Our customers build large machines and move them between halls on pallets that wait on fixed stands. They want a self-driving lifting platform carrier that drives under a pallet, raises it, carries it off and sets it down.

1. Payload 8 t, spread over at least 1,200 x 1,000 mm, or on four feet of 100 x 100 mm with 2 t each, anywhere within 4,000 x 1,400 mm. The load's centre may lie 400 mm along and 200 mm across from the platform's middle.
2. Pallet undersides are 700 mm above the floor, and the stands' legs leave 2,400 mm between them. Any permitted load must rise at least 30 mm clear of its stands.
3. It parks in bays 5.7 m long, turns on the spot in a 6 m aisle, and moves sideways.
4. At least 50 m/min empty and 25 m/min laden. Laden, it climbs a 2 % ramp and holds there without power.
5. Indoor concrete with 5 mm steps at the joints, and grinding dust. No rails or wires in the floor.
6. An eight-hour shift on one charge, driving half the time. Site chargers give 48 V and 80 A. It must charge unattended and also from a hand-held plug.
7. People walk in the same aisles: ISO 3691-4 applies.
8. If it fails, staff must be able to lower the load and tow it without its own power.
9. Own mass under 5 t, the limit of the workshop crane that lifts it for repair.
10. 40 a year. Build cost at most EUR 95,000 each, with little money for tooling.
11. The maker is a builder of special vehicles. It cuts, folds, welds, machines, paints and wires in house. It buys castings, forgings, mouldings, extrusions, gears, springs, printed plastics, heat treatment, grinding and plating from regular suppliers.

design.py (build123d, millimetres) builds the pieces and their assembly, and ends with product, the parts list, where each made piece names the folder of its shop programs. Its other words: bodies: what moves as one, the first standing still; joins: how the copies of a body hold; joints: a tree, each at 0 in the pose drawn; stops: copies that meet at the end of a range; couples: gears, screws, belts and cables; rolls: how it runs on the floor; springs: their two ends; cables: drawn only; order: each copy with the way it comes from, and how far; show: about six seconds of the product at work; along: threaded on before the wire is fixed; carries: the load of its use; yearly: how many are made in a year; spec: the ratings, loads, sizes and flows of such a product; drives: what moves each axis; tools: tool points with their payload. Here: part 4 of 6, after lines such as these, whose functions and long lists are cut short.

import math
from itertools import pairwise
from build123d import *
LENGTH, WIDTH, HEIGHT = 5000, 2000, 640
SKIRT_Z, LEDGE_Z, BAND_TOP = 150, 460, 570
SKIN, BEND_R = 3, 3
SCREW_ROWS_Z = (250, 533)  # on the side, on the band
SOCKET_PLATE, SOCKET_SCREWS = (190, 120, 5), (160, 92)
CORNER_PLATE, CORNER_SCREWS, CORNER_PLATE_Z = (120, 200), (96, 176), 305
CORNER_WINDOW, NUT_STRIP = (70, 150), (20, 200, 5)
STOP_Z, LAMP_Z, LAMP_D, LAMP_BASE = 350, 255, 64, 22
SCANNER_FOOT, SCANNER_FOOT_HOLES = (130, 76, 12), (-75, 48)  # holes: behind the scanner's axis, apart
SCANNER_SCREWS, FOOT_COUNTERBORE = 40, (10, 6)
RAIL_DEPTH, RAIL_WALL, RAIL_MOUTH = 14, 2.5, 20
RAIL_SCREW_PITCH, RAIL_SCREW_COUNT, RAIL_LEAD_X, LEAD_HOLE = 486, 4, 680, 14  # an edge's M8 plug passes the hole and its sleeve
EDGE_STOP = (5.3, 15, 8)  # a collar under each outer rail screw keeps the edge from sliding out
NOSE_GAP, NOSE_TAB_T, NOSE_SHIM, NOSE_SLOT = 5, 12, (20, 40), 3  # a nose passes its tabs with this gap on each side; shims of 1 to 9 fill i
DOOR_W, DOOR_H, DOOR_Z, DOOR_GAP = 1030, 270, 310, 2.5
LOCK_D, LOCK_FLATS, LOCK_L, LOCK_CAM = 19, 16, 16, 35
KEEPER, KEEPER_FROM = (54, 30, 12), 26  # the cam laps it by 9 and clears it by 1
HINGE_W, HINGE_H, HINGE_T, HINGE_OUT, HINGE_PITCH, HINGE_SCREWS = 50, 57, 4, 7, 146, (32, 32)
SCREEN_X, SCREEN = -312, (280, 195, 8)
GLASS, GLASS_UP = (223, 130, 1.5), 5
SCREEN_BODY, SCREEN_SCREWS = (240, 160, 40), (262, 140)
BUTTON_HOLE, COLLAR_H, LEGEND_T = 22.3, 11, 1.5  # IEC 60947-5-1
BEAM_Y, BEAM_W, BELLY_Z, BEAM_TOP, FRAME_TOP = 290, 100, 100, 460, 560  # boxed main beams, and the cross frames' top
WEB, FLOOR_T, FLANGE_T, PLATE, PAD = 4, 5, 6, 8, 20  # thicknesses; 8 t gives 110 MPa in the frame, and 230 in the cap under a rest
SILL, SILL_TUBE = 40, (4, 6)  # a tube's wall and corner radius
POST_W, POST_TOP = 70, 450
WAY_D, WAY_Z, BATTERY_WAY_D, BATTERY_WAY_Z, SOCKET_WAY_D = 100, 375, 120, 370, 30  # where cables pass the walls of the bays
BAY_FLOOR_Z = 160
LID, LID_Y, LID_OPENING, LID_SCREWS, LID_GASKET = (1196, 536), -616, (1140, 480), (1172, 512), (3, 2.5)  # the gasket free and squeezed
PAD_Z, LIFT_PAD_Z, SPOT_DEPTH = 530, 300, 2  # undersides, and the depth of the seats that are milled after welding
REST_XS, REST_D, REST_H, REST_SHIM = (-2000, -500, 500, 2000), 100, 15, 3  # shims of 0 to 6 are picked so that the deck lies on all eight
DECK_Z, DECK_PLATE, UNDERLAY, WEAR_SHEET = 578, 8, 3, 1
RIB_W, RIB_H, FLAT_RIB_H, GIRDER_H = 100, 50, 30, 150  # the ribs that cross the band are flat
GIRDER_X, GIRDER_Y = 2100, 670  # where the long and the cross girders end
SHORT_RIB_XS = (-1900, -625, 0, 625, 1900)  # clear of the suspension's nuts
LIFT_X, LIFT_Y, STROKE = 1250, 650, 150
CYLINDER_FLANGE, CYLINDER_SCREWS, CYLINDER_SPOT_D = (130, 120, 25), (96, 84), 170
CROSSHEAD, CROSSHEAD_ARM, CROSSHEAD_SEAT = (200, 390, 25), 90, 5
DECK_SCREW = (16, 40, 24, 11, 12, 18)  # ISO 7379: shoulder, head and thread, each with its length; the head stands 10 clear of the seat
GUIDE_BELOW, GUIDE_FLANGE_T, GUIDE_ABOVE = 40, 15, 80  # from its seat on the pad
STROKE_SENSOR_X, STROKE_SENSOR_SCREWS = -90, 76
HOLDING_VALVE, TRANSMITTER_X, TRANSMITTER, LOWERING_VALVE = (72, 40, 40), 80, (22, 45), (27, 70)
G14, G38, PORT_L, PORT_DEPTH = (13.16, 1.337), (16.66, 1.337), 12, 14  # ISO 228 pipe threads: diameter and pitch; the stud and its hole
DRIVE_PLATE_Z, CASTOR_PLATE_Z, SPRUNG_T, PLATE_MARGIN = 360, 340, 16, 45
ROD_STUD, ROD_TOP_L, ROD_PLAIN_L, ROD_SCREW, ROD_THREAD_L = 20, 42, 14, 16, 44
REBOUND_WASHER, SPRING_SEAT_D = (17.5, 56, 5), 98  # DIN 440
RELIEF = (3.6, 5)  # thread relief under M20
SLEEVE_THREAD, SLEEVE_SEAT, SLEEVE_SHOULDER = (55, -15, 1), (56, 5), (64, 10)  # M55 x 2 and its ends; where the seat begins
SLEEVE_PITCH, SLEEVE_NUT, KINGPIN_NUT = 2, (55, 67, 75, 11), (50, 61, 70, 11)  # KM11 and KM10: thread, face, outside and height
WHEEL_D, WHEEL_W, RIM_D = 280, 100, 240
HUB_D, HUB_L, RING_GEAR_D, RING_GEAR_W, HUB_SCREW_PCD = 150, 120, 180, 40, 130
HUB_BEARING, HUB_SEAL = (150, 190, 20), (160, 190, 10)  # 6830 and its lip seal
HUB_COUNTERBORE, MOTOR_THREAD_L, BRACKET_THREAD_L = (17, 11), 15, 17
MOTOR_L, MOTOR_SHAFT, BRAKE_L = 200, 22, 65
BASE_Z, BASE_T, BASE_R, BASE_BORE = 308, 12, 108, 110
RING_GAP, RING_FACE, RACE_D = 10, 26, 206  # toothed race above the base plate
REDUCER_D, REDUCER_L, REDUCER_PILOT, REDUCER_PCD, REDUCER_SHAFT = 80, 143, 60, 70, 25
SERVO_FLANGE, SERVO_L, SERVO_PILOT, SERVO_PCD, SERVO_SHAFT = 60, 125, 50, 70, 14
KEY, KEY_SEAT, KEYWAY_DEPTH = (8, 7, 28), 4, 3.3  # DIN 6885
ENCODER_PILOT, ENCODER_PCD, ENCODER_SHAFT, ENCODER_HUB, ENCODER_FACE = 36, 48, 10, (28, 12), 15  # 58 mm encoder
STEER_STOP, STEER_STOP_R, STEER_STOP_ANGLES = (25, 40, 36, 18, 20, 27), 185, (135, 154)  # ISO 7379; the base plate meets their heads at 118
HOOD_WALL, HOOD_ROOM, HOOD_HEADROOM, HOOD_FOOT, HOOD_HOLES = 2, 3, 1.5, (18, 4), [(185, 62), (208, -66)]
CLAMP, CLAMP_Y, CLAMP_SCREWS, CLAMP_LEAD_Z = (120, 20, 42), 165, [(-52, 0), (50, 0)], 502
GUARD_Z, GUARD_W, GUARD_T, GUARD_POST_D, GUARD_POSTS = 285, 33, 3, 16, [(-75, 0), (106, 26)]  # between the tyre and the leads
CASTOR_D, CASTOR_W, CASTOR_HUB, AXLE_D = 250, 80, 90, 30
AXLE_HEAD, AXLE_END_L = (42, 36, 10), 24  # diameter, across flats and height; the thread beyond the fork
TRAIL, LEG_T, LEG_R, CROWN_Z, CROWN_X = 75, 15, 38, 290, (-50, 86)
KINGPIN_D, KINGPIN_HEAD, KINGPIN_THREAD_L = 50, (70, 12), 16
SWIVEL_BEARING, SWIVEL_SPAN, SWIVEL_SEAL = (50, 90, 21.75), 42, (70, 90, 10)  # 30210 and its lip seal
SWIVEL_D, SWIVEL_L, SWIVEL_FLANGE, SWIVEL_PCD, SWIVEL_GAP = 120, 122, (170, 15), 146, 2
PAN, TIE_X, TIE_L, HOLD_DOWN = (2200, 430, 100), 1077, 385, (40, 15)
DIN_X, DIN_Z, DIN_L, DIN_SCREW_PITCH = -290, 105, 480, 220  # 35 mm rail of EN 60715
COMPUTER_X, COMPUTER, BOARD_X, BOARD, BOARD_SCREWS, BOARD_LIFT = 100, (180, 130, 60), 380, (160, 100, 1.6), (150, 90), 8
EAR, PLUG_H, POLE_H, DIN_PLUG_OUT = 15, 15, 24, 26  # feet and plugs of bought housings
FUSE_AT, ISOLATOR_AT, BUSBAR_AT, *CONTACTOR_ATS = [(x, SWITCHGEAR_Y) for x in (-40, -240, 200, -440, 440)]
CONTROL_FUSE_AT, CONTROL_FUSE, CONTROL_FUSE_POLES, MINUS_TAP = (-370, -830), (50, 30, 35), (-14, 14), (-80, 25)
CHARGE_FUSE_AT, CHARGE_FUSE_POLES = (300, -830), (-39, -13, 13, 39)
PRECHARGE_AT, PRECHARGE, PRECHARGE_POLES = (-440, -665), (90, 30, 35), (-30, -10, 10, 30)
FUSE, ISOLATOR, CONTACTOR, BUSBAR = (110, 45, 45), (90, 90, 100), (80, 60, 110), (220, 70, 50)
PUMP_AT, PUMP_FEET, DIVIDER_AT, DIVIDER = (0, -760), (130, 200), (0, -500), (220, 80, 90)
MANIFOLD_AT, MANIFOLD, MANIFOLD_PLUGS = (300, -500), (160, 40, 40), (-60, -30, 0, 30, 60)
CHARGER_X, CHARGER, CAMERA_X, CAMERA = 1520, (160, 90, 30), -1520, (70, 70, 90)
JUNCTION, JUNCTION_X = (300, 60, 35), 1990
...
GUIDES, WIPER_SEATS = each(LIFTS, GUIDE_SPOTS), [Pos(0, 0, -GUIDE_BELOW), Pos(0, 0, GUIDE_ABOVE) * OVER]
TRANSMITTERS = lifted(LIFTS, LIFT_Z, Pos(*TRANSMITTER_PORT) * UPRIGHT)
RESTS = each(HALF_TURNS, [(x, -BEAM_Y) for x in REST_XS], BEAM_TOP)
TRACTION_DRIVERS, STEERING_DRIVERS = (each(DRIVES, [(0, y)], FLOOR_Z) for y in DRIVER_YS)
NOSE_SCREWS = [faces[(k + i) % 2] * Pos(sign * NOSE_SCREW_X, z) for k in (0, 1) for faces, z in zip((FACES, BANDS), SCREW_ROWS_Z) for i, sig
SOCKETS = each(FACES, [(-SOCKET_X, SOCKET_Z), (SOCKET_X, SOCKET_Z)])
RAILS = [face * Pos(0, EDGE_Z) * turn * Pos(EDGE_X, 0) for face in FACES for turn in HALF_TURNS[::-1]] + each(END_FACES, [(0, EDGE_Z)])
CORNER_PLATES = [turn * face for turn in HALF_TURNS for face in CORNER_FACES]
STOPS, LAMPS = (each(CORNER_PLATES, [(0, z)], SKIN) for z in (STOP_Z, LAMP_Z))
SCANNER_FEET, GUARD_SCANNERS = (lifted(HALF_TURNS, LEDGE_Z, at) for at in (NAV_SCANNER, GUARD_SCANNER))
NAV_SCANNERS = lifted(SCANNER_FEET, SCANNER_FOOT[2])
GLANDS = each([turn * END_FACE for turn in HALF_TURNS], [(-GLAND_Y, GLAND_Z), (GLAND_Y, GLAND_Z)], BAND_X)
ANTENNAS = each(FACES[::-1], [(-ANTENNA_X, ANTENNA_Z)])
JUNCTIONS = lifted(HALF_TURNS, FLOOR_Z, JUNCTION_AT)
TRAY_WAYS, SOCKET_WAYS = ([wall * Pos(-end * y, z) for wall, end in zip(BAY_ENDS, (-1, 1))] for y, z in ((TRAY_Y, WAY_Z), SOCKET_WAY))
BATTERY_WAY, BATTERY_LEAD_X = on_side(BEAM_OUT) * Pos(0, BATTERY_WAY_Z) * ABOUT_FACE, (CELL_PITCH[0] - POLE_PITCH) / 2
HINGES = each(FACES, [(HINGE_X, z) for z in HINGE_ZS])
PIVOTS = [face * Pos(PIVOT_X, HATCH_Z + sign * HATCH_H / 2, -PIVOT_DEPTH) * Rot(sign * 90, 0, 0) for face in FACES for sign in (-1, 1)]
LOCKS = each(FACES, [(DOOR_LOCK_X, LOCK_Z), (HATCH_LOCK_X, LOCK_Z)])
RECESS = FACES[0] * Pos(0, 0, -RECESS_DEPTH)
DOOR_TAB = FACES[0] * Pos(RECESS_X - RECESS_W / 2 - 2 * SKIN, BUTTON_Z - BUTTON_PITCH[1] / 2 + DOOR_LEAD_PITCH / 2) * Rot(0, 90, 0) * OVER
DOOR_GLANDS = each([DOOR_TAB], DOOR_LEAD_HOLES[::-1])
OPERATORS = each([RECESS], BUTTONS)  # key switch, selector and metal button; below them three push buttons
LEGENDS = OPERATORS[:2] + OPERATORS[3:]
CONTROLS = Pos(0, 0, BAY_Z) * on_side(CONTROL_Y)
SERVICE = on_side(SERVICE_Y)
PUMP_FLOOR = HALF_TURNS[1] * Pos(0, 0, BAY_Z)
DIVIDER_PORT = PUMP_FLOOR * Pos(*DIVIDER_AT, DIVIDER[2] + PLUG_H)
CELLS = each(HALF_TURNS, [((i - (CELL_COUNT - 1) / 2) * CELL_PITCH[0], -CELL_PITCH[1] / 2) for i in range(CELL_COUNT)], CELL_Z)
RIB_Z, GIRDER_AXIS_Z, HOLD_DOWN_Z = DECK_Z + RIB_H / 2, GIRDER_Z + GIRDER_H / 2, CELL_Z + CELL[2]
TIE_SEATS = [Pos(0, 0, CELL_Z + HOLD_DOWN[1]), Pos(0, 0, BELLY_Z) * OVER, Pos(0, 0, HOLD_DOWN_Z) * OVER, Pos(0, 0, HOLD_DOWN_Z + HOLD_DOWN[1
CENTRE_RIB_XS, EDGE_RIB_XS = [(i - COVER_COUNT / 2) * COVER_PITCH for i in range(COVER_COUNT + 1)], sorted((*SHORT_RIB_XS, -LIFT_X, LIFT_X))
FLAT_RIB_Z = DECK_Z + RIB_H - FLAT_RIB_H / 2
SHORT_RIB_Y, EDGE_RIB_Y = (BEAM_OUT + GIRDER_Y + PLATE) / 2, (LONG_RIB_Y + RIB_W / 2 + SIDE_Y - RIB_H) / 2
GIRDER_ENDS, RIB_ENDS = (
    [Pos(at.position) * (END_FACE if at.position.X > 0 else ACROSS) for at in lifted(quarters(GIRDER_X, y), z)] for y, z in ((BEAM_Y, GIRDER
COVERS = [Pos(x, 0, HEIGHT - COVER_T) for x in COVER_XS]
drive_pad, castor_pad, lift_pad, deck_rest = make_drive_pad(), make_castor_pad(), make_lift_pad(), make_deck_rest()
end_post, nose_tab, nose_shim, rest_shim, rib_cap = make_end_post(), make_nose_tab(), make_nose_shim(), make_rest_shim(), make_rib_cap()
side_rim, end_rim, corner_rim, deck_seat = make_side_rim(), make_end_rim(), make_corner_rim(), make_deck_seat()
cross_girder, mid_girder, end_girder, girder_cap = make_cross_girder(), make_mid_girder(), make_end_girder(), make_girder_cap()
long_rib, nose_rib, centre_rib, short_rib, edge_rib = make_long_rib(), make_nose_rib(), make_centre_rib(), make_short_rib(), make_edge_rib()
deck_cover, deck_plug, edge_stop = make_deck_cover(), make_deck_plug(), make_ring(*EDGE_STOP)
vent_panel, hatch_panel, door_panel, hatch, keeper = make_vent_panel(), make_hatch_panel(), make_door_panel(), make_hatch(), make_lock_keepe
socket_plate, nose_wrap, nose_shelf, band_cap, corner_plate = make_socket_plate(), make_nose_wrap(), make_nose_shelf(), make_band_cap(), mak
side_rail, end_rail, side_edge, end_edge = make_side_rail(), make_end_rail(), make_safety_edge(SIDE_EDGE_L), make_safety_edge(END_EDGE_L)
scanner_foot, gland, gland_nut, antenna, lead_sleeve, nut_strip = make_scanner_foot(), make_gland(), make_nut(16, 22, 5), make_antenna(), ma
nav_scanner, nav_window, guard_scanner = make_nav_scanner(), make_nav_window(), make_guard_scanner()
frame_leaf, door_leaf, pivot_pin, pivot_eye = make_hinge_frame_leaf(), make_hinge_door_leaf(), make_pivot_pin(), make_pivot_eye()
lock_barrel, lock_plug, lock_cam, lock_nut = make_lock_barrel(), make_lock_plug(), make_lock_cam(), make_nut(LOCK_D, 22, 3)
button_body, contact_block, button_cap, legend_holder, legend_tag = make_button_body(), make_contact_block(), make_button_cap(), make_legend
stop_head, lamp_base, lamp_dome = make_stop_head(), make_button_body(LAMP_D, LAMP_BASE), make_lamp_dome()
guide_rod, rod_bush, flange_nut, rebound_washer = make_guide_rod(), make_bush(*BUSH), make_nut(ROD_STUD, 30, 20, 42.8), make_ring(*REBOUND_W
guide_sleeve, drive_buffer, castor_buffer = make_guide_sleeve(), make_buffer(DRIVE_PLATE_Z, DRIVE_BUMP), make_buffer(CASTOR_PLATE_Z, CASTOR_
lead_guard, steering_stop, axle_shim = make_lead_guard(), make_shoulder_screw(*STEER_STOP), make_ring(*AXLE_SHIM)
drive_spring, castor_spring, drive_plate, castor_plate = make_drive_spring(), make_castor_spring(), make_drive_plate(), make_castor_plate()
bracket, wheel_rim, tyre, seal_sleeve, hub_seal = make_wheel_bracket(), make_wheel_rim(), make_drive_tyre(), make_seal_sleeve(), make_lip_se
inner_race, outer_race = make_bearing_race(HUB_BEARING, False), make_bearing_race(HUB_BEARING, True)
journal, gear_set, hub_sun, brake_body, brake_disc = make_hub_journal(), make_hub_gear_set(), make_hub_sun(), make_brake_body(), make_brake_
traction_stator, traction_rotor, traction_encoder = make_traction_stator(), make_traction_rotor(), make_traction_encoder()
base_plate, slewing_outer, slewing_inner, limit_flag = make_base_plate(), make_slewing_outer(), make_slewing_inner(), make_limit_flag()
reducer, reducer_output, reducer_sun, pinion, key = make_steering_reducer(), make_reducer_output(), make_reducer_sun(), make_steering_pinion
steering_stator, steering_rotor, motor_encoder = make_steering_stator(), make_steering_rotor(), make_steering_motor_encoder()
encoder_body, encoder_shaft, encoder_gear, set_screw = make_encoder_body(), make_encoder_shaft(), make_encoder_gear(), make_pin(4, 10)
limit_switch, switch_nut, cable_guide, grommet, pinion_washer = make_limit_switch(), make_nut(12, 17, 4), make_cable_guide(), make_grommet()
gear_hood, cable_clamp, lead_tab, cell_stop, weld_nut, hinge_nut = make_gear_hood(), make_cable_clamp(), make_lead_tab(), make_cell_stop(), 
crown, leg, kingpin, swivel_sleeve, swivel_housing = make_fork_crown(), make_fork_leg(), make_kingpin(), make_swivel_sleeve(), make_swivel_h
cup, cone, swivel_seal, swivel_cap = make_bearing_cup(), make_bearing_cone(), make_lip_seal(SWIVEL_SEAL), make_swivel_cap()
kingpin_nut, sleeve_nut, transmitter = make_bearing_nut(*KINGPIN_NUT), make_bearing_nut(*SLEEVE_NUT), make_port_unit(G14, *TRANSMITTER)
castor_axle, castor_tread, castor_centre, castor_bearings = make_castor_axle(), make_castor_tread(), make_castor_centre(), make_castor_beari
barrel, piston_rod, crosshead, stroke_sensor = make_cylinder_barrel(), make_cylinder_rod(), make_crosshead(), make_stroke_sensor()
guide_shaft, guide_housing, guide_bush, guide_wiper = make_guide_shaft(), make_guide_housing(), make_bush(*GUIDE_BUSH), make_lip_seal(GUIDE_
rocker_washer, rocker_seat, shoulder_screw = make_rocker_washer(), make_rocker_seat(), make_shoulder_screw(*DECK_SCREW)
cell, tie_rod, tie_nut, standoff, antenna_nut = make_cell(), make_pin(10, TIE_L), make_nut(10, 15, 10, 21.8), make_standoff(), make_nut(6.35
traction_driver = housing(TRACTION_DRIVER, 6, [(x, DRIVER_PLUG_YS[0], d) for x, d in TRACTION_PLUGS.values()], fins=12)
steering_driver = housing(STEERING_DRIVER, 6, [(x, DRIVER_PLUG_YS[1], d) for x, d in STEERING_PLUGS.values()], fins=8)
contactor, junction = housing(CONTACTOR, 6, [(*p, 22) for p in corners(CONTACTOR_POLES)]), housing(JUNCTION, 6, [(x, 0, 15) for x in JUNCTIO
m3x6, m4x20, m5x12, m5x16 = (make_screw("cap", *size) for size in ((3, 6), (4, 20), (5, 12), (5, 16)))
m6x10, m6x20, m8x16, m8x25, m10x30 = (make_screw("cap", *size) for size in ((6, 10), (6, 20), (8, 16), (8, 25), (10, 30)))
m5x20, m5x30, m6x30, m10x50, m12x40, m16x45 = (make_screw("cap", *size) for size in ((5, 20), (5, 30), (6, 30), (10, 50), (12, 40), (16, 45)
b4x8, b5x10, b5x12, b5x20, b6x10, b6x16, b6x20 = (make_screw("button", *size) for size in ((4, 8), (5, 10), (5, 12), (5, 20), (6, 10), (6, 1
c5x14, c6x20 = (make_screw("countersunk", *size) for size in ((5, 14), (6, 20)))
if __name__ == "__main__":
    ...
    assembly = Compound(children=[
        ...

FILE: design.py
        Pos(0, 0, BAY_FLOOR_Z) * make_control_floor(),  # Control floor-1
        Pos(0, 0, BAY_FLOOR_Z) * HALF_TURNS[1] * make_pump_floor(),  # Pump floor-1
        SERVICE * make_service_plate(),  # Service plate-1
        Pos(0, 0, POST_TOP) * make_bay_roof(),  # Bay roof-1
        Pos(0, 0, BAY_TOP) * make_lid_gasket(),  # Lid gasket-1
        Pos(0, 0, BAY_TOP + LID_GASKET[1]) * make_bay_lid(),  # Bay lid-1
        *[Pos(*p, BAY_TOP + LID_GASKET[1] + SKIN) * b6x16 for p in LID_HOLES],  # Lid screw
        TRAY_WAYS[0] * tray_grommet(-1, ("pump", "relay", "valve")),  # Front grommet-1
        TRAY_WAYS[1] * tray_grommet(1, ("brush",)),  # Rear grommet-1
        SOCKET_WAYS[0] * make_bay_grommet(SOCKET_WAY_D),  # Blind grommet-1
        SOCKET_WAYS[1] * make_bay_grommet(SOCKET_WAY_D, [(0, CHARGE_LEAD_UP, MAIN_D), (0, PILOT_LEAD_UP, PILOT_D)]),  # Socket grommet-1
        BATTERY_WAY * make_bay_grommet(BATTERY_WAY_D, [(sign * BATTERY_LEAD_X, BATTERY_LEAD_Z - BATTERY_WAY_Z, MAIN_D) for sign in (-1, 1)]),  # Battery grommet-1
        *[at * rest_shim for at in RESTS],  # Rest shim
        *[at * deck_rest for at in lifted(RESTS, REST_SHIM)],  # Deck rest

        Pos(0, 0, DECK_Z + RIB_H) * make_deck_plate(),  # Deck plate-1
        Pos(0, 0, DECK_Z + RIB_H + DECK_PLATE) * make_deck_underlay(),  # Deck underlay-1
        Pos(0, 0, HEIGHT - WEAR_SHEET) * make_wear_sheet(),  # Wear sheet-1
        *[turn * Pos(0, RIB_H / 2 - SIDE_Y, RIB_Z) * side_rim for turn in HALF_TURNS],  # Side rim
        *[turn * Pos(END_X - RIB_H / 2, 0, RIB_Z) * Rot(0, 0, 90) * end_rim for turn in HALF_TURNS],  # End rim
        *[at * corner_rim for at in each(CORNER_PLATES, [(0, RIB_Z)], -RIB_H / 2, Rot(-90, 0, 0))],  # Corner rim
        *[Pos(x, 0, GIRDER_AXIS_Z) * Rot(0, 0, 90) * cross_girder for x in (-LIFT_X, LIFT_X)],  # Cross girder
        *[turn * Pos(0, -BEAM_Y, GIRDER_AXIS_Z) * mid_girder for turn in HALF_TURNS],  # Mid girder
        *[at * end_girder for at in lifted(quarters(END_GIRDER_X, BEAM_Y), GIRDER_AXIS_Z)],  # End girder
        *[at * girder_cap for at in GIRDER_ENDS + lifted(quarters(LIFT_X, GIRDER_Y), GIRDER_AXIS_Z, UPRIGHT)],  # Girder cap
        *[turn * Pos(0, -LONG_RIB_Y, RIB_Z) * long_rib for turn in HALF_TURNS],  # Long rib
        *[at * rib_cap for at in RIB_ENDS],  # Rib cap
        *[at * nose_rib for y in (BEAM_Y, LONG_RIB_Y) for at in lifted(quarters(NOSE_RIB_X, y), FLAT_RIB_Z)],  # Nose rib
        *[Pos(x, 0, RIB_Z) * Rot(0, 0, 90) * centre_rib for x in CENTRE_RIB_XS],  # Centre rib
        *[at * short_rib for at in each(HALF_TURNS, [(x, -SHORT_RIB_Y) for x in SHORT_RIB_XS], RIB_Z, Rot(0, 0, 90))],  # Short rib
        *[at * edge_rib for at in each(HALF_TURNS, [(x, -EDGE_RIB_Y) for x in EDGE_RIB_XS], FLAT_RIB_Z, Rot(0, 0, 90))],  # Edge rib
        *[at * deck_seat for at in lifted(LIFTS, SEAT_Z)],  # Deck seat
        *[at * deck_cover for at in COVERS],  # Deck cover
        *[at * c6x20 for at in each(COVERS, COVER_HOLES, COVER_T)],  # Cover screw
        *[at * deck_plug for at in each(LIFTS, DECK_SCREW_SPOTS, HEIGHT)],  # Deck plug

        *[at * barrel for at in lifted(LIFTS, LIFT_Z)],  # Cylinder barrel
        *[at * piston_rod for at in lifted(LIFTS, LIFT_Z)],  # Cylinder rod
        *[at * m12x40 for at in each(LIFTS, corners(CYLINDER_SCREWS), LIFT_Z + CYLINDER_FLANGE[2])],  # Cylinder screw
        *[at * transmitter for at in TRANSMITTERS],  # Pressure transmitter
        *[at * guide_housing for at in lifted(GUIDES, LIFT_Z)],  # Guide housing
        *[at * guide_bush for at in lifted(GUIDES, LIFT_Z + GUIDE_BUSH_Z)],  # Guide bush
        *[at * seat * guide_wiper for at in lifted(GUIDES, LIFT_Z) for seat in WIPER_SEATS],  # Guide wiper
        *[at * m10x30 for at in each(LIFTS, GUIDE_HOLES, LIFT_Z + GUIDE_FLANGE_T)],  # Guide screw
        *[at * guide_shaft for at in lifted(GUIDES, CROSSHEAD_Z + CROSSHEAD_SEAT)],  # Guide shaft
        *[at * crosshead for at in lifted(LIFTS, CROSSHEAD_Z)],  # Crosshead
        *[at * m12x40 for at in each(LIFTS, [*GUIDE_SPOTS, (0, 0)], CROSSHEAD_TOP)],  # Crosshead screw
        *[at * rocker_washer for at in lifted(LIFTS, CROSSHEAD_TOP)],  # Rocker washer
        *[at * rocker_seat for at in lifted(LIFTS, CROSSHEAD_TOP)],  # Rocker seat
        *[at * shoulder_screw for at in each(LIFTS, DECK_SCREW_SPOTS, CROSSHEAD_TOP)],  # Deck screw
        *[at * stroke_sensor for at in each(LIFTS, [(STROKE_SENSOR_X, 0)], LIFT_PAD_Z + PAD)],  # Stroke sensor
        *[at * b6x16 for at in each(LIFTS, STROKE_SENSOR_HOLES, LIFT_PAD_Z + PAD + 4)],  # Stroke sensor screw
        PUMP_FLOOR * Pos(*PUMP_AT) * make_power_pack(),  # Power pack-1
        PUMP_FLOOR * Pos(*DIVIDER_AT) * make_flow_divider(),  # Flow divider-1
        DIVIDER_PORT * make_port_unit(G38, *LOWERING_VALVE),  # Lowering valve-1
        PUMP_FLOOR * Pos(*MANIFOLD_AT) * housing(MANIFOLD, 6, [(x, 0, 18) for x in MANIFOLD_PLUGS]),  # Return manifold-1
        *[at * m6x10 for at in each([PUMP_FLOOR], PUMP_HOLES, 4)],  # Pump screw

        *[at * guide_rod for at in lifted(ROD_PLACES, ROD_Z)],  # Guide rod
        *[at * drive_buffer for at in lifted(DRIVE_CORNERS, COLLAR_Z)],  # Drive buffer
        *[at * castor_buffer for at in lifted(CASTOR_CORNERS, COLLAR_Z)],  # Castor buffer
        *[at * flange_nut for at in lifted(ROD_PLACES, PAD_Z + PAD)],  # Rod nut
        *[at * rebound_washer for at in lifted(ROD_PLACES, ROD_END_Z, OVER)],  # Rebound washer
        *[at * m16x45 for at in lifted(ROD_PLACES, ROD_END_Z - REBOUND_WASHER[2], OVER)],  # Preload screw
        *[at * guide_sleeve for at in SLEEVES],  # Guide sleeve
        *[at * OVER * sleeve_nut for at in SLEEVES],  # Sleeve nut
        *[at * seat * rod_bush for at in SLEEVES for seat in BUSH_SEATS],  # Rod bush
        *[at * drive_spring for at in lifted(DRIVE_CORNERS, DRIVE_PLATE_Z + SPRUNG_T)],  # Drive spring
        *[at * castor_spring for at in lifted(CASTOR_CORNERS, CASTOR_PLATE_Z + SPRUNG_T)],  # Castor spring

        *[at * drive_plate for at in lifted(RINGS, DRIVE_PLATE_Z)],  # Drive plate
        *[at * steering_stop for at in each(RINGS, STEER_STOP_HOLES, DRIVE_PLATE_Z, OVER)],  # Steering stop
        *[at * castor_plate for at in lifted(CASTORS, CASTOR_PLATE_Z)],  # Castor plate

        *[at * slewing_outer for at in lifted(RINGS, BASE_TOP + RING_GAP)],  # Slewing ring outer
        *[at * slewing_inner for at in lifted(RINGS, BASE_TOP)],  # Slewing ring inner
        *[at * m10x30 for at in each(RINGS, OUTER_HOLES, DRIVE_PLATE_Z + SPRUNG_T)],  # Outer race screw
        *[at * m10x50 for at in each(RINGS, INNER_HOLES, STAR_Z - 12)],  # Inner race screw
        *[at * limit_flag for at in FLAGS],  # Limit flag
        *[at * b5x12 for at in each(FLAGS, FLAG_HOLES, 0, OVER)],  # Flag screw
        *[at * cable_guide for at in lifted(RINGS, STAR_Z)],  # Cable guide
        *[at * grommet for at in lifted(DRIVES, STAR_Z)],  # Grommet
        *[at * cable_clamp for at in each(DRIVES, [(0, CLAMP_Y)], PAD_Z)],  # Cable clamp
        *[at * m6x30 for at in each(DRIVES, CLAMP_HOLES, PAD_Z + PAD)],  # Cable clamp screw
        *[at * b5x12 for at in each(RINGS, STAR_HOLES, STAR_Z + SKIN)],  # Cable guide screw
        *[at * base_plate for at in lifted(BASES, BASE_Z)],  # Base plate
        *[at * lead_guard for at in lifted(RINGS, GUARD_Z)],  # Lead guard
        *[at * m5x30 for at in each(RINGS, GUARD_POSTS, GUARD_Z, OVER)],  # Lead guard screw
        *[at * reducer for at in REDUCERS],  # Steering reducer
        *[at * reducer_output for at in REDUCERS],  # Reducer output
        *[at * reducer_sun for at in REDUCERS],  # Reducer sun
        *[at * m6x20 for at in each(BASES, REDUCER_HOLES, BASE_TOP)],  # Reducer screw
        *[at * steering_stator for at in SERVOS],  # Steering stator
        *[at * steering_rotor for at in SERVOS],  # Steering rotor
        *[at * motor_encoder for at in lifted(SERVOS, SERVO_L - 20)],  # Steering motor encoder
        *[at * m5x16 for at in each(SERVOS, circle_of(SERVO_PCD, 4, 45), 5)],  # Steering motor screw
        *[at * pinion for at in PINIONS],  # Steering pinion
        *[at * key for at in each(PINIONS, [(REDUCER_SHAFT / 2 - KEY_SEAT, 0)], PINION_SEAT / 2)],  # Pinion key
        *[at * pinion_washer for at in lifted(PINIONS, PINION_SEAT)],  # Pinion washer
        *[at * b6x16 for at in lifted(PINIONS, PINION_SEAT + 2)],  # Pinion screw
        *[at * encoder_body for at in ENCODERS],  # Steering encoder
        *[at * encoder_shaft for at in ENCODERS],  # Encoder shaft
        *[at * m4x20 for at in each(BASES, ENCODER_HOLES, BASE_TOP)],  # Encoder screw
        *[at * encoder_gear for at in ENCODER_GEARS],  # Encoder gear
        *[at * set_screw for at in each(ENCODER_GEARS, [(ENCODER_HUB[0] / 2, 0)], ENCODER_HUB[1] / 2, Rot(0, 90, 0))],  # Gear set screw
        *[at * limit_switch for at in each(BASES, SWITCH_SPOTS, SWITCH_Z)],  # Limit switch
        *[at * switch_nut for at in each(BASES, SWITCH_SPOTS, BASE_Z, OVER)],  # Switch nut
        *[at * gear_hood for at in lifted(BASES, BASE_TOP)],  # Gear hood
        *[at * b5x12 for at in each(BASES, HOOD_HOLES, BASE_TOP + HOOD_FOOT[1])],  # Hood screw

        *[at * bracket for at in CHEEKS],  # Wheel bracket
        *[at * m10x30 for at in each(CHEEKS, HUB_HOLES, -HUB_COUNTERBORE[1])],  # Hub screw
        *[at * journal for at in WHEEL_SIDES],  # Hub journal
        *[at * gear_set for at in AXLES],  # Hub gear set
        *[at * hub_sun for at in AXLES],  # Hub sun
        *[at * key for at in each(AXLES, [(RING_GEAR_D / 2 - KEY_SEAT, 0)])],  # Hub key
        *[at * inner_race for at in lifted(WHEEL_SIDES, RING_GEAR_W / 2)],  # Hub bearing inner
        *[at * outer_race for at in lifted(WHEEL_SIDES, RING_GEAR_W / 2)],  # Hub bearing outer
        *[at * seal_sleeve for at in lifted(WHEEL_SIDES, RING_GEAR_W / 2 + HUB_BEARING[2])],  # Seal sleeve
        *[at * hub_seal for at in lifted(WHEEL_SIDES, WHEEL_W / 2 - HUB_SEAL[2])],  # Hub seal
        *[at * wheel_rim for at in AXLES],  # Wheel rim
        *[at * tyre for at in AXLES],  # Drive tyre
        *[at * traction_stator for at in MOTORS],  # Traction stator
        *[at * traction_rotor for at in MOTORS],  # Traction rotor
        *[at * traction_encoder for at in lifted(MOTORS, MOTOR_L)],  # Traction encoder
        *[at * brake_body for at in BRAKES],  # Brake
        *[at * brake_disc for at in lifted(BRAKES, 0, HALF_TURNS[1])],  # Brake disc
        *[at * m8x25 for at in each(CHEEKS, MOTOR_HOLES, 12)],  # Flange screw

        *[at * swivel_housing for at in lifted(CASTORS, SWIVEL_Z)],  # Swivel housing
        *[at * m10x30 for at in each(CASTORS, SWIVEL_HOLES, CASTOR_PLATE_Z + SPRUNG_T)],  # Swivel screw
        *[at * seat * cup for at in CASTORS for seat in (Pos(0, 0, LOWER_CUP_Z) * OVER, Pos(0, 0, UPPER_CUP_Z))],  # Swivel cup
        *[at * seat * cone for at in CASTORS for seat in (Pos(0, 0, LOWER_CUP_Z) * OVER, Pos(0, 0, UPPER_CUP_Z))],  # Swivel cone
        *[at * swivel_seal for at in lifted(CASTORS, SWIVEL_Z + SWIVEL_SEAL[2], OVER)],  # Swivel seal
        *[at * swivel_cap for at in lifted(CASTORS, SWIVEL_Z + SWIVEL_L)],  # Swivel cap
        *[at * swivel_sleeve for at in lifted(FORKS, CROWN_TOP)],  # Swivel sleeve
        *[at * kingpin for at in lifted(FORKS, CROWN_Z)],  # Kingpin
        *[at * kingpin_nut for at in lifted(FORKS, KINGPIN_NUT_Z)],  # Kingpin nut
        *[at * crown for at in lifted(FORKS, CROWN_Z)],  # Fork crown
        *[fork * on_side(sign * (FORK_GAP + LEG_T) / 2) * leg for fork in FORKS for sign in (-1, 1)],  # Fork leg
        *[at * castor_axle for at in lifted(CASTOR_AXLES, -AXLE_GRIP / 2)],  # Castor axle
        *[at * flange_nut for at in lifted(CASTOR_AXLES, AXLE_GRIP / 2)],  # Axle nut
        *[at * Pos(0, 0, z) * axle_shim for at in CASTOR_AXLES for z in (-FORK_GAP / 2, CASTOR_HUB)],  # Axle shim
        *[at * castor_tread for at in CASTOR_WHEELS],  # Castor tread
        *[at * castor_centre for at in CASTOR_WHEELS],  # Castor centre
        *[at * castor_bearings for at in CASTOR_WHEELS],  # Castor bearings

        Pos(0, 0, CELL_Z) * make_battery_tray(),  # Battery tray-1
        *[at * cell for at in CELLS],  # Cell
        Pos(0, 0, HOLD_DOWN_Z + HOLD_DOWN[1] / 2) * make_hold_down(),  # Hold-down-1
        *[Pos(*p, BELLY_Z - 13 + TIE_L) * tie_rod for p in TIE_SPOTS],  # Tie rod
        *[Pos(*p, CELL_Z + HOLD_DOWN[1] / 2) * Rot(0, 0, 90) * cell_stop for p in TIE_SPOTS],  # Cell stop
        *[Pos(*p) * seat * tie_nut for seat in TIE_SEATS for p in TIE_SPOTS],  # Tie nut
        *[at * traction_driver for at in TRACTION_DRIVERS],  # Traction driver
        *[at * steering_driver for at in STEERING_DRIVERS],  # Steering driver
        *[at * m6x10 for at in each(HALF_TURNS, DRIVER_HOLES, FLOOR_Z + 4)],  # Driver screw
        Pos(CHARGER_X, 0, BELLY_Z) * OVER * housing(CHARGER, 6, [(-45, 0, 55), (45, 0, 55)]),  # Charging brush-1
        *[Pos(*p, BELLY_Z - 4) * OVER * m6x10 for p in CHARGER_HOLES],  # Brush screw
        Pos(CAMERA_X, 0, FLOOR_Z) * housing(CAMERA, 6, [(0, 0, 15)]),  # Floor camera-1
        *[at * m6x10 for at in each(HALF_TURNS[1:], CAMERA_HOLES, FLOOR_Z + 4)],  # Camera screw
        *[at * junction for at in JUNCTIONS],  # Junction box
        *[at * m6x10 for at in each(JUNCTIONS, ears(JUNCTION), 4)],  # Junction screw
        SERVICE * Pos(0, 0, FLOOR_T) * SOCKET_AT * housing(CHARGE_SOCKET, 6, [(0, 0, 40)]),  # Charging socket-1
        *[at * m6x10 for at in each([SERVICE], CHARGE_SOCKET_HOLES, FLOOR_T + 4)],  # Charging socket screw
        Pos(*FUSE_AT, BAY_Z) * housing(FUSE, 6, [(*p, 22) for p in corners(FUSE_POLES)[::2]]),  # Main fuse-1
        Pos(*ISOLATOR_AT, BAY_Z) * housing(ISOLATOR, 6, [*[(*p, 22) for p in ISOLATOR_POLES], (*ISOLATOR_TAP, 12), (*CHARGE_TAP, 16), (0, -18, 40)]),  # Isolator-1
        *[Pos(*p, BAY_Z) * contactor for p in CONTACTOR_ATS],  # Contactor
        Pos(*BUSBAR_AT, BAY_Z) * housing(BUSBAR, 6, [*[(x, 0, 22) for x in BUSBAR_PLUGS], (*MINUS_TAP, 12)]),  # Distribution block-1
        Pos(*CONTROL_FUSE_AT, BAY_Z) * housing(CONTROL_FUSE, 6, [(x, 0, 12) for x in CONTROL_FUSE_POLES]),  # Control fuse-1
        Pos(*CHARGE_FUSE_AT, BAY_Z) * housing(FUSE, 6, [(x, 0, 22) for x in CHARGE_FUSE_POLES]),  # Charging fuse-1
        Pos(*PRECHARGE_AT, BAY_Z) * housing(PRECHARGE, 6, [(x, 0, 12) for x in PRECHARGE_POLES]),  # Precharge module-1
        *[Pos(*p, BAY_Z + 4) * m6x10 for p in SWITCHGEAR_HOLES],  # Switchgear screw
        CONTROLS * make_control_plate(),  # Control plate-1
        *[at * weld_nut for at in each([CONTROLS], DIN_HOLES + COMPUTER_HOLES, -SKIN, OVER)],  # Plate weld nut
        *[Pos(*p, BAY_Z + SKIN) * m6x10 for p in CONTROL_FOOT_HOLES],  # Control plate screw
        CONTROLS * Pos(DIN_X, DIN_Z) * make_din_rail(),  # Mounting rail-1
        *[at * b5x10 for at in each([CONTROLS], DIN_HOLES, 1)],  # Mounting rail screw
        CONTROLS * din_unit("Converter"),  # Converter-1
        CONTROLS * din_unit("Safety relay"),  # Safety relay-1
        CONTROLS * din_unit("Motion controller"),  # Motion controller-1
        CONTROLS * din_unit("Radio"),  # Radio-1
        CONTROLS * din_unit("Terminal block"),  # Terminal block-1
        CONTROLS * Pos(COMPUTER_X, DIN_Z) * housing(COMPUTER, 5, fins=10),  # Computer-1
        *[at * b5x12 for at in each([CONTROLS], COMPUTER_HOLES, 4)],  # Computer screw
        *[at * standoff for at in each([CONTROLS], BOARD_HOLES)],  # Standoff
        CONTROLS * Pos(BOARD_X, DIN_Z, BOARD_LIFT) * make_output_board(),  # Output board-1
        *[at * m3x6 for at in each([CONTROLS], BOARD_HOLES, BOARD_LIFT + BOARD[2])],  # Board screw

        *[at * vent_panel for at in FACES],  # Vent panel
        *[at * door_panel for at in FACES],  # Door panel
        *[at * hatch_panel for at in FACES],  # Hatch panel
        *[at * b6x10 for faces, z in zip((FACES, BANDS), SCREW_ROWS_Z) for at in each(faces, [(sign * x, z) for sign in (-1, 1) for x in SCREW_XS])],  # Panel screw
        *[at * socket_plate for at in SOCKETS],  # Socket plate
        *[at * m8x16 for at in each(SOCKETS, corners(SOCKET_SCREWS), SOCKET_PLATE[2])],  # Socket screw
        *[at * side_rail for at in RAILS[:4]],  # Side rail
        *[at * end_rail for at in RAILS[4:]],  # End rail
        *[at * b5x12 for at in each(RAILS, [(x, 0) for x in RAIL_XS[1:-1]], RAIL_WALL)],  # Rail screw
        *[at * edge_stop for at in each(RAILS, [(RAIL_XS[0], 0), (RAIL_XS[-1], 0)], RAIL_WALL)],  # Edge stop
        *[at * b5x20 for at in each(RAILS, [(RAIL_XS[0], 0), (RAIL_XS[-1], 0)], RAIL_WALL + EDGE_STOP[2])],  # Edge stop screw
        *[at * lead_sleeve for at in each(RAILS, [(RAIL_LEAD_X, 0)], -SKIN - SILL)],  # Lead sleeve
        *[at * side_edge for at in RAILS[:4]],  # Side edge
        *[at * end_edge for at in RAILS[4:]],  # End edge
        FACES[0] * make_control_door(),  # Control door-1
        FACES[0] * make_door_seal(),  # Door seal-1
        FACES[1] * make_pump_door(),  # Pump door-1
        *[at * hatch for at in FACES],  # Hatch
        *[at * frame_leaf for at in HINGES],  # Hinge frame leaf
        *[at * door_leaf for at in HINGES],  # Hinge door leaf
        *[at * c5x14 for at in each(FACES, HINGE_HOLES, HINGE_T)],  # Hinge screw
        *[at * hinge_nut for at in each(FACES, HINGE_HOLES, -SKIN, OVER)],  # Hinge nut
        *[at * pivot_pin for at in PIVOTS],  # Pivot pin
        *[at * pivot_eye for at in PIVOTS],  # Pivot eye
        *[at * lock_barrel for at in LOCKS],  # Lock barrel
        *[at * lock_plug for at in LOCKS],  # Lock plug
        *[at * lock_cam for at in LOCKS],  # Lock cam
        *[at * lock_nut for at in lifted(LOCKS, -SKIN, OVER)],  # Lock nut
        *[at * keeper for at in each(LOCKS, [(KEEPER_FROM + KEEPER[0] / 2, 0)], -SKIN - KEEPER[2])],  # Lock keeper
        RECESS * make_control_pan(),  # Control pan-1
        DOOR_TAB * lead_tab,  # Lead tab-1
        RECESS * Pos(SCREEN_X, DOOR_Z) * make_screen(),  # Touchscreen-1
        RECESS * Pos(SCREEN_X, DOOR_Z + GLASS_UP, SCREEN[2]) * make_screen_glass(),  # Screen glass-1
        RECESS * Pos(SCREEN_X, DOOR_Z + GLASS_UP, SCREEN[2] - GLASS[2]) * make_screen_gasket(),  # Screen gasket-1
        *[at * b4x8 for at in each([RECESS], SCREEN_HOLES, -SKIN, OVER)],  # Screen screw
        *[at * legend_holder for at in LEGENDS],  # Legend holder
        *[at * legend_tag for at in each(LEGENDS, [(0, 36)], LEGEND_T)],  # Legend tag
        OPERATORS[0] * Pos(0, 0, LEGEND_T) * button_body,  # Key switch-1
        OPERATORS[0] * Pos(0, 0, LEGEND_T + COLLAR_H) * make_switch_key(),  # Switch key-1
        OPERATORS[1] * Pos(0, 0, LEGEND_T) * button_body,  # Selector-1
        OPERATORS[1] * Pos(0, 0, LEGEND_T + COLLAR_H) * make_selector_knob(),  # Selector knob-1
        OPERATORS[2] * make_button_body(32, 8),  # Reset button-1
        *[at * button_body for at in lifted(OPERATORS[3:], LEGEND_T)],  # Push button
        *[at * button_cap for at in lifted(OPERATORS[3:5], LEGEND_T + COLLAR_H)],  # Green cap
        OPERATORS[5] * Pos(0, 0, LEGEND_T + COLLAR_H) * button_cap,  # Red cap-1
        *[at * contact_block for at in lifted(OPERATORS + STOPS + LAMPS, -SKIN)],  # Contact block

        *[turn * nose_wrap for turn in HALF_TURNS],  # Nose wrap
        *[at * nose_shelf for at in lifted(HALF_TURNS, LEDGE_Z - SKIN)],  # Nose shelf
        *[turn * band_cap for turn in HALF_TURNS],  # Band cap
        *[at * nose_shim for at in lifted(NOSE_SCREWS, -SKIN - NOSE_GAP)],  # Nose shim
        *[at * b6x20 for at in NOSE_SCREWS],  # Nose screw
        *[at * nut_strip for at in each(CORNER_PLATES, [(i * CORNER_SCREWS[0] / 2, CORNER_PLATE_Z) for i in (-1, 1)], -SKIN - NUT_STRIP[2])],  # Nut strip
        *[at * weld_nut for at in each(SCANNER_FEET, FOOT_HOLES, -SKIN, OVER)],  # Nose weld nut
        *[at * corner_plate for at in CORNER_PLATES],  # Corner plate
        *[at * b5x12 for at in each(CORNER_PLATES, CORNER_HOLES, SKIN)],  # Corner screw
        *[at * button_body for at in STOPS],  # Stop button
        *[at * stop_head for at in lifted(STOPS, COLLAR_H)],  # Stop head
        *[at * lamp_base for at in LAMPS],  # Lamp base
        *[at * lamp_dome for at in lifted(LAMPS, LAMP_BASE)],  # Lamp dome
        *[at * scanner_foot for at in SCANNER_FEET],  # Scanner foot
        *[at * m5x20 for at in each(SCANNER_FEET, FOOT_HOLES, SCANNER_FOOT[2])],  # Foot screw
        *[at * nav_scanner for at in NAV_SCANNERS],  # Navigation scanner
        *[at * nav_window for at in lifted(NAV_SCANNERS, 12)],  # Scanner window
        *[at * m5x12 for at in each(SCANNER_FEET, SCANNER_HOLES, FOOT_COUNTERBORE[1], OVER)],  # Scanner screw
        *[at * guard_scanner for at in GUARD_SCANNERS],  # Guard scanner
        *[at * b5x10 for at in each(GUARD_SCANNERS, SCANNER_HOLES, -SKIN, OVER)],  # Guard scanner screw
        *[at * gland for at in GLANDS + DOOR_GLANDS],  # Cable gland
        *[at * gland_nut for at in lifted(GLANDS + DOOR_GLANDS, -SKIN, OVER)],  # Gland nut
        *[at * antenna for at in ANTENNAS],  # Antenna
        *[at * antenna_nut for at in lifted(ANTENNAS, -SKIN, OVER)],  # Antenna nut
    ])


# The pieces: what is made, and what is bought

YELLOW, BLACK = "#e3a408 paint", "#1c1d20 paint"
S355, S235, SHEET = "structural steel S355", "mild steel S235", "steel DC01"


def made(names, material, finish, **more):
    return {name: {"folder": name.lower().replace(" ", "_").replace("-", "_"), "material": material, "finish": finish, **more} for name in names.split(", ")}


def unit(bought, **parts):
    """The parts of one bought unit: name=(finish, material, grams, threads)."""
    return {name.replace("_", " "): {"bought": bought, "finish": finish, "material": material, "grams": grams, **({"threads": rest[0]} if rest else {})} for name, (finish, material, grams, *rest) in parts.items()}


def standard(size, names, **more):
    return {name: {"bought": size, **more} for name in names.split(", ")}


def threads(size, points, z0, z1, pitch=None, male=False):
    return [{"male": male, "d": size, "pitch": pitch or PITCH[size], "from": [*p, z0], "to": [*p, z1]} for p in points]


def thread(size, z0, z1, pitch=None, male=False):
    return threads(size, [(0, 0)], z0, z1, pitch, male)


OPERATOR_THREAD = thread(22, 0, -16, 1.5, True)
GAUGE_THREAD = [{"male": False, "d": G14[0], "pitch": G14[1], "from": [*TRANSMITTER_PORT], "to": [TRANSMITTER_X, TRANSMITTER_PORT[1] + PORT_DEPTH, TRANSMITTER_PORT[2]]}]
pieces = {
    **made("Beam flange, Beam web, Beam rib, Beam cap, Diaphragm, Bulkhead, Bay wall, Outrigger, Lift outrigger, Stringer, Hoist socket, Socket hanger", S355, YELLOW),
    **made("Drive pad, Castor pad, Lift pad, Drive beam, Castor beam", S355, YELLOW),
    **made("Cable tray, Side sill, End sill, End bar, Post, End post, Nose arm, Nose tab, Battery floor, Rear shelf, Front shelf, Control floor, Pump floor, Service plate, Lock keeper", S235, YELLOW),
    **made("Bay roof", S235, YELLOW),
    **made("Nose shim, Rest shim", "stainless steel 304", "stainless steel"),
    **made("Deck plate, Side rim, End rim, Corner rim, Cross girder, Mid girder, End girder, Girder cap, Long rib, Rib cap, Nose rib, Centre rib, Short rib, Edge rib, Deck seat", S355, YELLOW),
    **made("Deck underlay, Lid gasket", "rubber NBR", "black rubber"),
    **made("Wear sheet", "stainless steel 304", "stainless steel"),
    **made("Vent panel, Hatch panel", S355, YELLOW),
    **made("Door panel, Control door, Pump door, Hatch, Control pan, Lead tab, Nose wrap, Nose shelf, Band cap, Corner plate, Nut strip", S235, YELLOW),
    **made("Socket plate", S235, "#6e6a68 paint"),
    **made("Scanner foot, Deck cover, Bay lid", "aluminium 6061-T6", "aluminium"),
    **made("Side rail, End rail", "aluminium 6063-T6", "black anodised aluminium"),
    **made("Crosshead, Guide housing, Drive plate, Castor plate, Wheel rim, Swivel housing, Fork crown, Fork leg", S355, BLACK),

    **made("Base plate", S355, BLACK, threads=threads(12, SWITCH_SPOTS, BASE_T, 0, 1)),
    **made("Battery tray, Hold-down, Cell stop", S235, BLACK),
    **made("Control plate, Cable guide", SHEET, "zinc steel"),
    **made("Limit flag", S235, "zinc steel"),
    **made("Guide rod", "alloy steel 42CrMo4", "chrome", threads=thread(ROD_STUD, ROD_TOP_L, ROD_PLAIN_L, male=True)),  # from bar that is sold quenched and tempered, 30 HRC
    **made("Guide sleeve", "steel C45", "blackened steel", threads=thread(*SLEEVE_THREAD, SLEEVE_PITCH, True)),
    **made("Guide shaft", "steel C45", "chrome"),
    **made("Drive spring", "spring steel", "#b8261c paint"),
    **made("Castor spring", "spring steel", "#1f4f9c paint"),
    **made("Wheel bracket", "ductile iron", BLACK),
    **made("Seal sleeve, Swivel sleeve", "steel C45", "ground steel"),
    **made("Steering pinion", "alloy steel 42CrMo4", "steel"),
    **made("Encoder gear", "acetal (POM)", "white plastic"),
    **made("Gear hood, Lead guard", "PA12", "black plastic"),
    **made("Kingpin", "alloy steel 42CrMo4", "blackened steel", threads=thread(KINGPIN_D, KINGPIN_TOP, KINGPIN_TOP - KINGPIN_THREAD_L, 1.5, True)),
    **made("Castor axle", "alloy steel 42CrMo4", "blackened steel", threads=thread(ROD_STUD, AXLE_GRIP + AXLE_END_L, AXLE_SHANK_L + RELIEF[1], male=True)),
    **made("Output board", "FR4", "green"),

    # Every screw on the wheel units, the lift and the covers is set with threadlocker
    **standard("ISO4762 M3x6", "Board screw"),
    **standard("ISO4762 M4x20", "Encoder screw"),
    **standard("ISO4762 M5x12", "Scanner screw"),
    **standard("ISO4762 M5x16", "Steering motor screw"),
    **standard("ISO4762 M5x20", "Foot screw"),
    **standard("ISO4762 M5x30", "Lead guard screw"),
    **standard("ISO4762 M6x10", "Pump screw, Driver screw, Junction screw, Brush screw, Camera screw, Charging socket screw, Switchgear screw, Control plate screw"),
    **standard("ISO4762 M6x20", "Reducer screw"),
    **standard("ISO4762 M6x30", "Cable clamp screw"),
    **standard("ISO4762 M8x16", "Socket screw", finish="zinc steel"),
    **standard("ISO4762 M8x25", "Flange screw"),
    **standard("ISO4762 M10x30", "Guide screw, Hub screw, Swivel screw, Outer race screw"),
    **standard("ISO4762 M10x50", "Inner race screw"),
    **standard("ISO4762 M12x40", "Cylinder screw, Crosshead screw"),
    **standard("ISO4762 M16x45", "Preload screw"),
    **standard("ISO7380 M4x8", "Screen screw"),
    **standard("ISO7380 M5x10", "Mounting rail screw, Guard scanner screw"),
    **standard("ISO7380 M5x12", "Flag screw, Hood screw, Cable guide screw, Rail screw, Computer screw"),
    **standard("ISO7380 M5x12", "Corner screw", finish="zinc steel"),
    **standard("ISO7380 M5x20", "Edge stop screw"),
    **standard("ISO7380 M6x10", "Panel screw", finish="zinc steel"),
    **standard("ISO7380 M6x16", "Pinion screw, Stroke sensor screw, Lid screw"),
    **standard("ISO7380 M6x20", "Nose screw", finish="zinc steel"),
    **standard("ISO10642 M5x14", "Hinge screw", finish="zinc steel"),
    **standard("ISO10642 M6x20", "Cover screw", finish="zinc steel"),
    **standard("ISO7040 M5", "Hinge nut"),
    **standard("ISO4026 M4x10", "Gear set screw"),
    **standard(f"ROD M10x{TIE_L}", "Tie rod"),
    **{name: {"bought": "serrated flange nut M20, class 10, DIN 6923", "finish": "zinc steel", "material": "steel", "grams": 80, "threads": thread(20, 0, 20)} for name in ("Rod nut", "Axle nut")},
    **unit("serrated flange nut M10, class 8, DIN 6923", Tie_nut=("zinc steel", "steel", 12, thread(10, 0, 10))),
    **unit("self-locking bearing nut M50 x 1.5, KM10 size", Kingpin_nut=("steel", "steel", 140, thread(KINGPIN_D, 0, KINGPIN_NUT[3], 1.5))),
    **unit("self-locking bearing nut M55 x 2, KM11 size", Sleeve_nut=("steel", "steel", 160, thread(SLEEVE_NUT[0], 0, SLEEVE_NUT[3], SLEEVE_PITCH))),
    **unit("parallel key 8 x 7 x 28, DIN 6885 A", Pinion_key=("steel", "steel", 11)),
    **unit("parallel key 8 x 7 x 28, DIN 6885 A", Hub_key=("steel", "steel", 11)),
    **unit("shoulder screw 16 x 40, M12, class 12.9, ISO 7379", Deck_screw=("blackened steel", "steel", 115, thread(DECK_SCREW[4], 0, -DECK_SCREW[5], male=True))),
    **unit("shoulder screw 25 x 40, M20, class 12.9, ISO 7379", Steering_stop=("blackened steel", "steel", 345, thread(STEER_STOP[4], 0, -STEER_STOP[5], male=True))),
    **unit("spherical washer 21 with conical seat 23.2, hardened, DIN 6319 C and D", Rocker_washer=("blackened steel", "steel", 23), Rocker_seat=("blackened steel", "steel", 28)),
    **{name: {"bought": "hexagon weld nut M5, DIN 929", "finish": "steel", "material": S235, "grams": 1.7, "threads": thread(5, -0.7, 4)} for name in ("Nose weld nut", "Plate weld nut")},
    **unit("large washer 17.5 x 56 x 5, DIN 440", Rebound_washer=("zinc steel", "steel", 87)),
    **unit("support washer 30 x 42 x 2, DIN 988", Axle_shim=("steel", "steel", 11)),
    **unit("round spacer 5.3 x 15 x 8", Edge_stop=("aluminium", "aluminium", 3.3)),
    **unit("sealed plain bush 40 x 46 x 40, PTFE-lined, with wiper lips, maintenance-free", Rod_bush=("#4a4640 plastic", "PTFE composite", 33)),
    **unit("self-lubricating bush 50 x 60 x 100, bronze with graphite plugs, maintenance-free", Guide_bush=("bronze", "bronze", 660)),
    **unit("rod wiper 50 x 60 x 7, NBR in a steel case", Guide_wiper=("black rubber", "rubber NBR", 14)),
    **unit("rubber buffer ring 56 x 15 for a 40 mm rod, 80 Shore A", Drive_buffer=("black rubber", "rubber NBR", 21)),
    **unit("rubber buffer ring 56 x 30 for a 40 mm rod, 80 Shore A", Castor_buffer=("black rubber", "rubber NBR", 44)),
    **unit("large washer 6.4 x 30 x 2", Pinion_washer=("zinc steel", "steel", 10)),
    **unit("hexagon standoff M3 x 8, male and female", Standoff=("brass", "brass", 2, thread(3, 0, -5, male=True) + thread(3, BOARD_LIFT, 2))),
    **unit("polyurethane buffer 100 x 15 with M10 x 28 stud, 90 Shore A", Deck_rest=("black rubber", "polyurethane", 315, thread(10, 0, -28, male=True))),
    **unit("snap-in cable sleeve 14 x 11 x 45, with collar and barb", Lead_sleeve=("black plastic", "PA6", 2.8)),
    **unit("slit multi-cable grommet for an 84 mm hole in 3 mm sheet", Grommet=("black rubber", "rubber EPDM", 75)),
    **unit("slit multi-cable grommet for a 100 mm hole, eight ways", Front_grommet=("black rubber", "rubber EPDM", 95)),
    **unit("slit multi-cable grommet for a 100 mm hole, six ways", Rear_grommet=("black rubber", "rubber EPDM", 95)),
    **unit("slit multi-cable grommet for a 120 mm hole, two ways", Battery_grommet=("black rubber", "rubber EPDM", 145)),
    **unit("slit multi-cable grommet for a 30 mm hole, two ways", Socket_grommet=("black rubber", "rubber EPDM", 7)),
    **unit("blind grommet for a 30 mm hole", Blind_grommet=("black rubber", "rubber EPDM", 10)),
    **unit("flush plug for a 30 mm hole", Deck_plug=("grey rubber", "rubber EPDM", 10)),
    **unit("self-adhesive sealing strip 3 x 3 and 3 x 10, EPDM, joined to a frame", Door_seal=("black rubber", "rubber EPDM", 50)),
    **unit("split cable clamp, strain relief for five leads, with M6 inserts", Cable_clamp=("black plastic", "PA6", 110, threads(6, CLAMP_SCREWS, 0, -14))),

    **unit("slewing ring, four-point contact, sealed, 126 teeth of module 2.5 outside",
           Slewing_ring_outer=("blackened steel", "steel", 9300, threads(10, OUTER_HOLES, DRIVE_PLATE_Z - BASE_TOP - RING_GAP, 5) + threads(5, RACE_FLAG_HOLES, 0, 10)),
           Slewing_ring_inner=("blackened steel", "steel", 6700, threads(5, STAR_HOLES, STAR_Z - BASE_TOP, STAR_Z - BASE_TOP - 10))),
    **unit("planetary reducer, 80 mm frame, ratio 100, 130 Nm, keyed 25 mm shaft",
           Steering_reducer=("aluminium", "aluminium", 2100, threads(6, circle_of(REDUCER_PCD, 4, 45), 0, 12) + threads(5, circle_of(SERVO_PCD, 4, 45), REDUCER_L, REDUCER_L - 14)),
           Reducer_output=("steel", "steel", 950, thread(6, OUTPUT_TIP, OUTPUT_TIP + 16)), Reducer_sun=("steel", "steel", 250)),
    **unit("servo motor 48 V 400 W 11 A, 1.27 Nm at 3000 rpm, 60 mm flange, with encoder",
           Steering_stator=(BLACK, "aluminium", 950), Steering_rotor=("steel", "steel", 400), Steering_motor_encoder=("black plastic", "PA6", 90)),
    **unit("multi-turn absolute encoder, 58 mm, CANopen, 24 V, two switch inputs",
           Steering_encoder=("aluminium", "aluminium", 300, threads(4, circle_of(ENCODER_PCD, 3), 0, 10)), Encoder_shaft=("stainless steel", "stainless steel", 50)),
    **unit("inductive proximity switch M12 x 1, flush, 24 V, 4 mm range", Limit_switch=("nickel", "brass", 25, thread(12, 0, -SWITCH_L, 1, True))),
    **unit("thin nut M12 x 1, 17 across flats", Switch_nut=("nickel", "brass", 4, thread(12, 0, 4, 1))),
    **unit("planetary wheel hub reducer, two stages, floating sun, ratio 43, 700 Nm",  # the two journals are the ends of one planet carrier
           Hub_journal=("steel", "steel", 4200, threads(10, HUB_HOLES, HUB_L / 2, HUB_L / 2 - 20)), Hub_gear_set=("steel", "steel", 4600), Hub_sun=("steel", "steel", 1250)),
    **unit("deep groove ball bearing 6830, 150 x 190 x 20", Hub_bearing_inner=("ground steel", "bearing steel", 620), Hub_bearing_outer=("ground steel", "bearing steel", 530)),
    **unit("radial shaft seal 160 x 190 x 10, NBR", Hub_seal=("black rubber", "rubber NBR", 130)),
    **unit("press-on polyurethane tyre 280 x 100 on a steel band, bore 240, 95 Shore A, 2000 kg", Drive_tyre=("#a8481c plastic", "polyurethane", 3900)),
    **unit("servo motor 48 V 2.5 kW 62 A, 7.96 Nm at 3000 rpm, 130 mm flange, with incremental encoder",
           Traction_stator=(BLACK, "aluminium", 7600), Traction_rotor=("steel", "steel", 4200), Traction_encoder=("black plastic", "aluminium", 400)),
    **unit("spring-applied brake 24 V 30 W, 16 Nm, 130 mm flange, enclosed, with floating disc and release screws", Brake=("#55585c paint", "steel", 4200), Brake_disc=("steel", "steel", 450)),
    **unit("taper roller bearing 30210, 50 x 90 x 21.75", Swivel_cup=("ground steel", "bearing steel", 190), Swivel_cone=("ground steel", "bearing steel", 350)),
    **unit("radial shaft seal 70 x 90 x 10, NBR", Swivel_seal=("black rubber", "rubber NBR", 35)),
    **unit("sealing end cap 90 x 8, NBR on steel", Swivel_cap=("black rubber", "rubber NBR", 60)),
    **unit("heavy-duty castor wheel, 2000 kg: crowned Vulkollan, 80 wide, on an iron centre of 250 mm, two 6306 bearings",
           Castor_centre=(BLACK, "cast iron", 7700), Castor_tread=("#a8481c plastic", "polyurethane", 870), Castor_bearings=("steel", "bearing steel", 860)),

    **unit("double-acting hydraulic cylinder 63/45 x 160, flanged, 160 bar, with vented pilot-operated holding valve 1:7 and G1/4 gauge port",
           Cylinder_barrel=(BLACK, "steel", 8300, GAUGE_THREAD), Cylinder_rod=("chrome", "steel", 4200, thread(12, CROSSHEAD_Z + CROSSHEAD_SEAT - LIFT_Z, CROSSHEAD_Z + CROSSHEAD_SEAT - LIFT_Z - 26))),
    **unit("pressure transmitter 0 to 160 bar, G1/4, 24 V, two channels, M12 plug", Pressure_transmitter=("stainless steel", "stainless steel", 110, thread(G14[0], 0, -PORT_L, G14[1], True))),
    **unit("laser distance sensor, 25 to 250 mm, 24 V, with a Y plug for a second sensor", Stroke_sensor=("blue anodised aluminium", "aluminium", 200)),
    **unit("hydraulic power pack 48 V 2.2 kW 60 A, 7.5 L/min, relief 120 bar up and 30 bar down, 6 L tank, 24 V 4/2 valve with hand override, hand pump, motor relay", Power_pack=("#2b4f86 paint", "steel", 23500)),
    **unit("gear flow divider, four sections alike within 4 %, each with a 150 bar phasing valve, G3/8",
           Flow_divider=("aluminium", "aluminium", 5200, thread(G38[0], DIVIDER[2] + PLUG_H, DIVIDER[2] + PLUG_H - PORT_DEPTH, G38[1]))),
    **unit("in-line lowering valve G3/8, pressure-compensated, 7.5 L/min, free flow the other way, 250 bar",
           Lowering_valve=("zinc steel", "steel", 240, thread(G38[0], 0, -PORT_L, G38[1], True))),
    **unit("hydraulic manifold, five G1/4 ports, 210 bar", Return_manifold=("aluminium", "aluminium", 750)),
    **unit("sealed lead-acid cell 2 V 400 Ah", Cell=("#3f8f45 plastic", "ABS", 25000)),
    **unit("servo drive 48 V, 70 A rated, 180 A peak, CANopen, safe torque off, brake output, with cooling fins", Traction_driver=("black anodised aluminium", "aluminium", 2300)),
    **unit("servo drive 48 V, 15 A rated, 35 A peak, CANopen, safe torque off, with cooling fins", Steering_driver=("black anodised aluminium", "aluminium", 750)),
    **unit("charging brush block, two poles, 200 A", Charging_brush=("black plastic", "PA6", 900)),
    **unit("floor code camera 24 V 4 W", Floor_camera=("#2a6f4f paint", "aluminium", 350)),
    **unit("safety I/O junction box, 13 M12 ports, 24 V", Junction_box=("#d8c21c plastic", "PBT", 520)),
    **unit("battery charging socket 160 A, finger-safe, with two pilot contacts and side entry", Charging_socket=("grey plastic", "PC", 300)),
    **unit("fuse 315 A 80 V in a covered holder", Main_fuse=("black plastic", "PA6", 250)),
    **unit("fuse 16 A 80 V in a covered holder", Control_fuse=("black plastic", "PA6", 60)),
    **unit("charging fuse block, two poles, two ways of 100 A 80 V, covered", Charging_fuse=("black plastic", "PA6", 350)),
    **unit("precharge module 48 V: 10 ohm 100 W resistor, relay and voltage monitor, 24 V control", Precharge_module=("gold anodised aluminium", "aluminium", 250)),
    **unit("battery isolator switch 400 A 80 V", Isolator=("red plastic", "PA6", 700)),
    **unit("DC contactor, two poles, 400 A, 24 V coil, with auxiliary contact", Contactor=("black plastic", "PA6", 900)),
    **unit("fused distribution block, two poles, 400 A, eight ways", Distribution_block=("grey plastic", "PA6", 1300)),
    **unit("top-hat rail 35 x 7.5, EN 60715, 480 long", Mounting_rail=("zinc steel", "steel", 150)),
    **unit("DC/DC converter 48 V to 24 V 20 A, rail mounted", Converter=("aluminium", "aluminium", 1300)),
    **unit("programmable safety relay, PL e, with safe bus, speed and angle monitoring and delayed outputs, 24 V, rail mounted", Safety_relay=("#d8c21c plastic", "PA6", 300)),
    **unit("motion controller, 1 kHz, CANopen, 24 V, rail mounted", Motion_controller=("#3a3f47 plastic", "PC-ABS", 650)),
    **unit("wireless LAN client and remote control receiver, 24 V, rail mounted", Radio=("#2b4f86 plastic", "PC-ABS", 350)),
    **unit("fused terminal blocks 24 V, rail mounted", Terminal_block=("grey plastic", "PA6", 400)),
    **unit("fanless navigation computer with inertial unit, 24 V 40 W", Computer=("aluminium", "aluminium", 1900)),

    **unit("safety edge 36 x 48, EPDM, 1490 long, with contact strip and M8 plug", Side_edge=("black rubber", "rubber EPDM", 1100)),
    **unit("safety edge 36 x 48, EPDM, 1590 long, with contact strip and M8 plug", End_edge=("black rubber", "rubber EPDM", 1170)),
    **unit("self-adhesive safety contact strip 10 x 17, EPDM, trips at 25 N, joined to a frame, with M8 plug", Crush_strip=("black rubber", "rubber EPDM", 1400)),
    **unit("cabinet hinge 50 x 57, zinc die-cast", Hinge_frame_leaf=("chrome", "zinc", 65), Hinge_door_leaf=("chrome", "zinc", 45)),
    **unit("concealed weld-on pin hinge, 6 mm", Pivot_pin=("steel", "mild steel S235", 15), Pivot_eye=("steel", "mild steel S235", 18)),
    **unit("cam lock 19 x 16, cam 35, quarter turn", Lock_barrel=("chrome", "zinc", 30, thread(LOCK_D, 0, -LOCK_L, 1, True)), Lock_plug=("nickel", "zinc", 18), Lock_cam=("zinc steel", "steel", 18)),
    **unit("lock nut M19 x 1", Lock_nut=("zinc steel", "steel", 3, thread(LOCK_D, 0, 3, 1))),
    **unit("touchscreen 10.1 inch, 24 V 7 W",
           Touchscreen=("#26272b plastic", "PC-ABS", 950, threads(4, corners(SCREEN_SCREWS), 0, 6.5)), Screen_glass=("#383b44 plastic", "glass", 110), Screen_gasket=("black rubber", "rubber EPDM", 4)),
    **unit("legend holder for a 22 mm operator, with tag", Legend_holder=("black plastic", "PA6", 3), Legend_tag=("white plastic", "ABS", 1)),
    **unit("key switch 22 mm, 2 positions, with two keys", Key_switch=("black plastic", "PA6", 25, OPERATOR_THREAD), Switch_key=("nickel", "brass", 20)),
    **unit("selector switch 22 mm, 2 positions", Selector=("black plastic", "PA6", 15, OPERATOR_THREAD), Selector_knob=("black plastic", "PA6", 4)),
    **unit("metal push button 22 mm", Reset_button=("stainless steel", "stainless steel", 35, OPERATOR_THREAD)),
    **unit("push button 22 mm, flush", Push_button=("black plastic", "PA6", 14, OPERATOR_THREAD), Green_cap=("#12855f plastic", "PC", 2), Red_cap=("#c0202c plastic", "PC", 2)),
    **unit("emergency stop operator 22 mm with a 40 mm mushroom, twist release, for two break contacts", Stop_button=("#8c2a26 plastic", "PA6", 14, OPERATOR_THREAD), Stop_head=("#c8282a plastic", "PA6", 14)),
